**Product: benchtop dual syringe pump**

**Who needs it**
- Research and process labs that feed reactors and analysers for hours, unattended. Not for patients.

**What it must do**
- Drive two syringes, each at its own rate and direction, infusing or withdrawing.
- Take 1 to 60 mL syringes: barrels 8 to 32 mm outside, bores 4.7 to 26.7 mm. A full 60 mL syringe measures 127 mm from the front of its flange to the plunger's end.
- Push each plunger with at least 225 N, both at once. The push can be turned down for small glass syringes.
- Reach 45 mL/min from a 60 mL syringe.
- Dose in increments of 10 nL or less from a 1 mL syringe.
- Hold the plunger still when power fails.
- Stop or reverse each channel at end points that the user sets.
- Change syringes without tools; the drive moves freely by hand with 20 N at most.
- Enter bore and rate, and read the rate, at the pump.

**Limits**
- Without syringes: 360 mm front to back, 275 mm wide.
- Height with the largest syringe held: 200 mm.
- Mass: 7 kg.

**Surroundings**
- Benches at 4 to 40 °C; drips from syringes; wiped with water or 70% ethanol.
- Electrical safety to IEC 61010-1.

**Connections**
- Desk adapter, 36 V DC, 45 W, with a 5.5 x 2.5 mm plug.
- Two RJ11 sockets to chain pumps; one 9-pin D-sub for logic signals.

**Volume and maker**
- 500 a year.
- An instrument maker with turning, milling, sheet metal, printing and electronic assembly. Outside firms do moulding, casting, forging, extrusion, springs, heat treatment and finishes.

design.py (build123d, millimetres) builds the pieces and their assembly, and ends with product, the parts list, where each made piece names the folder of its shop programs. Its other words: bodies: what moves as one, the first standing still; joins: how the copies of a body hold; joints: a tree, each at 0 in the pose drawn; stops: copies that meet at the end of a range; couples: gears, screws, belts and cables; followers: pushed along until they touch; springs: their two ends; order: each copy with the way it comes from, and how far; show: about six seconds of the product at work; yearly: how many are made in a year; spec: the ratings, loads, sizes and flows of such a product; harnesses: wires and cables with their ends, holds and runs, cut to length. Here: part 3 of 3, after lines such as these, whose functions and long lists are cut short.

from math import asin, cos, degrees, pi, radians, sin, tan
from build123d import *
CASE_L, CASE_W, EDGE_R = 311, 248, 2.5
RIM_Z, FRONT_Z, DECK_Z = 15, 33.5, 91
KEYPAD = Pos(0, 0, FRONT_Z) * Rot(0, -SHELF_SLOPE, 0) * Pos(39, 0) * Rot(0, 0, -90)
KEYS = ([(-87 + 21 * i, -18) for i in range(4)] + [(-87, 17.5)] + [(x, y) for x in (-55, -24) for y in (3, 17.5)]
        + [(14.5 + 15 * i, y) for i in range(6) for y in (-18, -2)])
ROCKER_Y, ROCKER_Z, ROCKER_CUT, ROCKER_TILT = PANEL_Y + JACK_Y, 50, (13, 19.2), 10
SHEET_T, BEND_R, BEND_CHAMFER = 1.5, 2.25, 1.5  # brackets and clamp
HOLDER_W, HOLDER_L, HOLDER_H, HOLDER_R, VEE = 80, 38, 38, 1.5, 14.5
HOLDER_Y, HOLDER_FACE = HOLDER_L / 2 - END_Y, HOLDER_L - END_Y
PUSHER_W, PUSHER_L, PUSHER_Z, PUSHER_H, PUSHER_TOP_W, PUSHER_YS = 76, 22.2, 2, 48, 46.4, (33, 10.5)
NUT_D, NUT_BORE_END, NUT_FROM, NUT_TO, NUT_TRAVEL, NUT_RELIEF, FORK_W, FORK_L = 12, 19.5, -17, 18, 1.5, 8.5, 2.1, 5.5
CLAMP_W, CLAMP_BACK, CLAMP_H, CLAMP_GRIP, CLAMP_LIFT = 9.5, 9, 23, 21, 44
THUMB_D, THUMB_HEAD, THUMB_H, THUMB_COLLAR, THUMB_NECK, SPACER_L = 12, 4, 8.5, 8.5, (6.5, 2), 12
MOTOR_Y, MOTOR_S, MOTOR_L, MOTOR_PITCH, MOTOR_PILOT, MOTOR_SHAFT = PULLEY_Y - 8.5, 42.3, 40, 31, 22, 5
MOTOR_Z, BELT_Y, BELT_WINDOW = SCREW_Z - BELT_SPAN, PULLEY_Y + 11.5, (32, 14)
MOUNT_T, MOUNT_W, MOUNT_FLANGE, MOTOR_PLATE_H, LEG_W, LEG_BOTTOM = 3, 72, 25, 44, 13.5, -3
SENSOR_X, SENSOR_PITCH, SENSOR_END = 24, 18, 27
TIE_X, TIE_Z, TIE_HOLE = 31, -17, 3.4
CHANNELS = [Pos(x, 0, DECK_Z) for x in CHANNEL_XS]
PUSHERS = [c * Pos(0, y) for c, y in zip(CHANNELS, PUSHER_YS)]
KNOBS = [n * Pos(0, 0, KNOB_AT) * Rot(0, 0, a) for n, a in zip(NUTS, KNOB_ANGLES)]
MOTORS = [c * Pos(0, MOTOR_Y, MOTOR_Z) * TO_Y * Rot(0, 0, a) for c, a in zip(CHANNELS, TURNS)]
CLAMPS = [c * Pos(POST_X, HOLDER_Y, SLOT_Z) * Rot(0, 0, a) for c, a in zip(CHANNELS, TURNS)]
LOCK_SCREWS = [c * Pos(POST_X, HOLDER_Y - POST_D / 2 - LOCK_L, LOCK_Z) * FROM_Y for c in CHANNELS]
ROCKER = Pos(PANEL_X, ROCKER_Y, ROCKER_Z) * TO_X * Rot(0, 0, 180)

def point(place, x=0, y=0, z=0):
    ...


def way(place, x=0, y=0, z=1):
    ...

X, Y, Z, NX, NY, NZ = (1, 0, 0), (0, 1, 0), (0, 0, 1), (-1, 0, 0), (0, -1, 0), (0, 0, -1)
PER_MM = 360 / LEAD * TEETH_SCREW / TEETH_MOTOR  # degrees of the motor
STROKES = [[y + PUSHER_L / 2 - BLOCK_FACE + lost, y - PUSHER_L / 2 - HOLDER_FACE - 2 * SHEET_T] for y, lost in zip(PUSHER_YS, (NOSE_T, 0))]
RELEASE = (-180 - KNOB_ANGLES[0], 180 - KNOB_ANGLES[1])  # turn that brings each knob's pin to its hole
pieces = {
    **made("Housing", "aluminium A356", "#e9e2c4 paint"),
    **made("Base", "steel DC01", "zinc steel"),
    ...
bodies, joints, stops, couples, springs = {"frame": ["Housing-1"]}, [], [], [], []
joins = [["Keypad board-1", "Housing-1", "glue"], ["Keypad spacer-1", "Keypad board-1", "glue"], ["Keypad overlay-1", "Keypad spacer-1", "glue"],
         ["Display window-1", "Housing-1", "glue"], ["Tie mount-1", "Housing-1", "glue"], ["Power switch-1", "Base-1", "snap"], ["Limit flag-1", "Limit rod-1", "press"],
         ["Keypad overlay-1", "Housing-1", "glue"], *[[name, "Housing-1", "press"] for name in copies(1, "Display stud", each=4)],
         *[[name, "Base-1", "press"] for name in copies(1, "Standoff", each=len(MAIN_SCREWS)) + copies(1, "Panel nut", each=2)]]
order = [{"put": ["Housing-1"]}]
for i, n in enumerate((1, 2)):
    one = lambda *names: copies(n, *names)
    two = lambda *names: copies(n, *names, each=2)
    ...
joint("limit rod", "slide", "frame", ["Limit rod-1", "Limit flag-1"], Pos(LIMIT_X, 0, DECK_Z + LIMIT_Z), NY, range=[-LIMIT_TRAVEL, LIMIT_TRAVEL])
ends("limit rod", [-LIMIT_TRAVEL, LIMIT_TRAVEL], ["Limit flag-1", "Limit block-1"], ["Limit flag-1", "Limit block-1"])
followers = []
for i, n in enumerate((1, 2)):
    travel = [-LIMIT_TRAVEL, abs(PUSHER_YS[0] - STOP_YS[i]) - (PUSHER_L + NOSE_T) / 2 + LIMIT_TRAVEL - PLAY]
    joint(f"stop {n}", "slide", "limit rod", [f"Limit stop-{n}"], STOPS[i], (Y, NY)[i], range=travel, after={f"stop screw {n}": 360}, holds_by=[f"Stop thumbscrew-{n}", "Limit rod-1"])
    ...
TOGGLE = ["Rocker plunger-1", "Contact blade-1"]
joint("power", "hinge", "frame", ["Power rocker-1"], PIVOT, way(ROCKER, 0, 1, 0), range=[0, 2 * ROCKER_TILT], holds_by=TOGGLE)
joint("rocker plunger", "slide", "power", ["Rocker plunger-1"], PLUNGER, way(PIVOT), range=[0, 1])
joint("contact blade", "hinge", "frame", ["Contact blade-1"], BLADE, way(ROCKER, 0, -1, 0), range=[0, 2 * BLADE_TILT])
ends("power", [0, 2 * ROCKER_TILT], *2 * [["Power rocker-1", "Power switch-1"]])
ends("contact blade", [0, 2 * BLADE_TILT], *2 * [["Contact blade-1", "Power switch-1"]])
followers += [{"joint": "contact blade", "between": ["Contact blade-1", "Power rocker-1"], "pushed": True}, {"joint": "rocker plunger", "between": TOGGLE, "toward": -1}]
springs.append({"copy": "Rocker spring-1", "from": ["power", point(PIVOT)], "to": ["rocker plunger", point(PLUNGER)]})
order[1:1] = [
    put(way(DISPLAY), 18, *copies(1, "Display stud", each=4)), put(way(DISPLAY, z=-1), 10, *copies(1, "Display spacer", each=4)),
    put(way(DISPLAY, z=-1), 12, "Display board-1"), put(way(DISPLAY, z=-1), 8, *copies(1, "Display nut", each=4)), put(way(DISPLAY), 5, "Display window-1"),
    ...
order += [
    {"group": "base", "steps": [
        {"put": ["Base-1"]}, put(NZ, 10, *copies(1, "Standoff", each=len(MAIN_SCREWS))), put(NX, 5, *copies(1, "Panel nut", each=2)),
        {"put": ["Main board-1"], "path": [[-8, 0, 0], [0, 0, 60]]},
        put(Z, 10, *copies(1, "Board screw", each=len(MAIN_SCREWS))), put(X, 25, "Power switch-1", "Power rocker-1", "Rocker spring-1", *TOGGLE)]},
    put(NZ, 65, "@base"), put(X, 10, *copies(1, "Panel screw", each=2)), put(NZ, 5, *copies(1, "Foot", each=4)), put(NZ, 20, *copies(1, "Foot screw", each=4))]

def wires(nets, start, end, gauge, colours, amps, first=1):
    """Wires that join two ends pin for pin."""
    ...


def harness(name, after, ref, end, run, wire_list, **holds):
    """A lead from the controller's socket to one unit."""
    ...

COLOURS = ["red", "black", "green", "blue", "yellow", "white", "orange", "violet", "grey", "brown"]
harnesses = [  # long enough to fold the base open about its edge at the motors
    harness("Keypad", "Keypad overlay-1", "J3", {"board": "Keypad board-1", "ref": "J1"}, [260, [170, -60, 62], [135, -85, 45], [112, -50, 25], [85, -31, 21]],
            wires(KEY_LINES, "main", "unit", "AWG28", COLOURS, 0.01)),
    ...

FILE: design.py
for n, at in enumerate(MOTORS, 1):
    lead = {"by": "lead", "out": way(at, 1, 0, 0), "row": Z, "pitch": 1.5}
    harnesses += [
        harness(f"Motor {n}", f"Belt-{n}", f"J{5 + n}", {"on": f"Motor-{n}", "at": point(at, MOTOR_S / 2, 0, 6 - MOTOR_L), **lead}, [170, point(at, MOTOR_S / 2 + 15, 0, -MOTOR_L - 55)],
                wires(f"AP{n} AN{n} BN{n} BP{n}", "main", "unit", "AWG26", COLOURS, 1.2)),
        harness(f"Sensor {n}", f"Belt-{n}", f"J{7 + n}", {"on": f"Fork sensor-{n}", "at": point(at, SENSOR_END, 0, MOUNT_T + 6), **lead},
                [155, point(at, MOUNT_W / 2 + 6, 0, -25)[:2] + [RIM_Z + 15], point(at, MOUNT_W / 2 + 8)[:2] + [RIM_Z + 6], "tie", 25],
                wires(f"LED{n} SENSE{n} GND", "main", "unit", "AWG28", ["red", "white", "black"], 0.02),
                tie={"tie": f"Motor plate-{n}", "at": point(at * Pos(TIE_X + 3.5, 0, MOUNT_T + 1.2))[:2] + [DECK_Z + MOTOR_Z + TIE_Z], "along": Z})]


def act(name, joint, start, end, grip, at, by, curve, source="worked"):
    return {"act": name, "joint": joint, "from": start, "to": end, "grip": grip, "at": at, "hold": "Housing-1", "by": by, "curve": curve, "source": source}


def steady(name, joint, end, grip, at, by, force):
    """A move against friction, a little harder at the start."""
    return act(name, joint, 0, end, grip, at, by, [[0, 1.3 * force], [end / 20, force], [end, force]])


THRUST, PULL_OUT = 254, 290  # N; N mm that the motor gives when running at 1.2 A a coil
BARREL_LIFT, THUMB_PRESS_T = 28, 2  # with a 60 ml syringe
KNOB_GRIP, KNOB_DRAG = point(KNOBS[0], z=12), [["Knob pin-1", "Gland-1"], ["Knob washer-1", "Release knob-1"], "Nut spring-1"]
CLAMP_HANDLE = point(CLAMPS[0], 5, 0, CLAMP_H)
acts = [
    act("switch on", "power", 0, 2 * ROCKER_TILT, "Power rocker-1", point(ROCKER, 6.5, 0, 4.5), ["Rocker spring-1", TOGGLE],
        [[0, 0], [0.5, 3], [8, 2.2], [12, -0.2], [19.5, -0.7], [20, 0]]),
    act("turn the release knob to its hole", "knob 1", 0, RELEASE[0], "Release knob-1", KNOB_GRIP, KNOB_DRAG, [[0, 55], [-10, 45], [RELEASE[0], 45]]),
    act("loosen a thumbscrew", "clamp screw 1", 0, 360, "Clamp thumbscrew-1", point(LOCK_SCREWS[0], z=THUMB_HEAD / 2), [["Clamp thumbscrew-1", "Clamp post-1"], "thread friction"],
        [[0, 200], [15, 10], [360, 5]]),
    steady("lift the barrel clamp", "clamp 1.slide", CLAMP_LIFT, "Clamp-1", CLAMP_HANDLE, [["Clamp post-1", "Holder-1"]], 0.3),
    {"act": "lay the syringe in the V", "mate": "syringe", "hold": "Holder-1", "at": point(CHANNELS[0], 0, HOLDER_Y, HOLDER_H), "by": ["its weight"],
     "curve": [[0, 0.9], [40, 0.9]], "source": "worked"},
    act("lower the clamp onto the barrel", "clamp 1.slide", CLAMP_LIFT, BARREL_LIFT, "Clamp-1", CLAMP_HANDLE, [["Clamp post-1", "Holder-1"]], [[CLAMP_LIFT, -0.1], [BARREL_LIFT, -0.1]]),
    act("tighten a thumbscrew", "clamp screw 1", 360, 0, "Clamp thumbscrew-1", point(LOCK_SCREWS[0], z=THUMB_HEAD / 2), [["Clamp thumbscrew-1", "Clamp post-1"], "thread friction"],
        [[360, 5], [15, 10], [0, 250]]),
    steady("slide the released pusher to the plunger", "pusher 1", 40, "Pusher-1", point(PUSHERS[0], 0, 0, PUSHER_H - 4), [["Pusher bush-1", "Guide rod-1"], "oil"], 2),
    steady("set a bracket to its flange", "plunger bracket 1", THUMB_PRESS_T, "Plunger bracket-1", point(PUSHERS[0], 18, -PUSHER_L / 2 - SHEET_T, PUSHER_H - 2),
           [["Plunger bracket-1", "Pusher-1"]], 0.2),
    act("pull the knob to engage the nut", "nut 1", NUT_TRAVEL, 0, "Release knob-1", KNOB_GRIP, ["Nut spring-1"], [[NUT_TRAVEL, 21], [0, 24]]),
    act("turn the knob off its hole", "knob 1", RELEASE[0], 0, "Release knob-1", KNOB_GRIP, KNOB_DRAG, [[RELEASE[0], 55], [RELEASE[0] + 10, 45], [0, 45]]),
    {"act": "key press", "mate": "fingertip", "grip": "Keypad overlay-1", "hold": "Housing-1", "at": point(KEYPAD, *KEYS[0]), "by": ["the bought switch's snap dome"],
     "curve": [[0, 0], [0.25, 1.2], [0.4, 3.2], [0.5, 2.2], [0.55, 4]], "source": "worked"}]
spec = {  # the liquid stays in the user's syringe, whose barrel follows no standard
    "size": [326, CASE_W, 148], "grams": 5900, "volts": 36, "watts": 45, "mates": [], "wetted": [], "meets": ["water", "ethanol"], "range_c": [4, 40], "acts": acts,
    "work": [{"drive": f"motor {n}", "by": "motor", "out": f"pusher {n}", "travel": b - a, "newtons": THRUST, "rated": PULL_OUT} for n, (a, b) in enumerate(STROKES, 1)],
    "loads": [{"on": "Holder-1", "newtons": THRUST, "way": NY, "at": point(CHANNELS[0], VEE, HOLDER_FACE, HOLDER_H - 2)},
              {"on": "Pusher-1", "newtons": THRUST, "way": Y, "at": point(PUSHERS[0], 0, -PUSHER_L / 2, PUSHER_H - 4)}]}

product = {
    "name": "Dual syringe pump", "yearly": 500, "pieces": pieces, "bodies": bodies, "joins": joins, "joints": joints, "stops": stops,
    "couples": couples, "followers": followers, "springs": springs, "order": order, "harnesses": harnesses, "spec": spec,
    "show": [{"move": {"power": 2 * ROCKER_TILT}, "seconds": 0.5}, {"light": True, "seconds": 0.5},
             {"move": {"motor 1": 75 * PER_MM, "motor 2": -40 * PER_MM}, "seconds": 3, "steady": True},
             {"move": {"motor 1": 0, "motor 2": 35 * PER_MM}, "seconds": 3, "steady": True}],
}
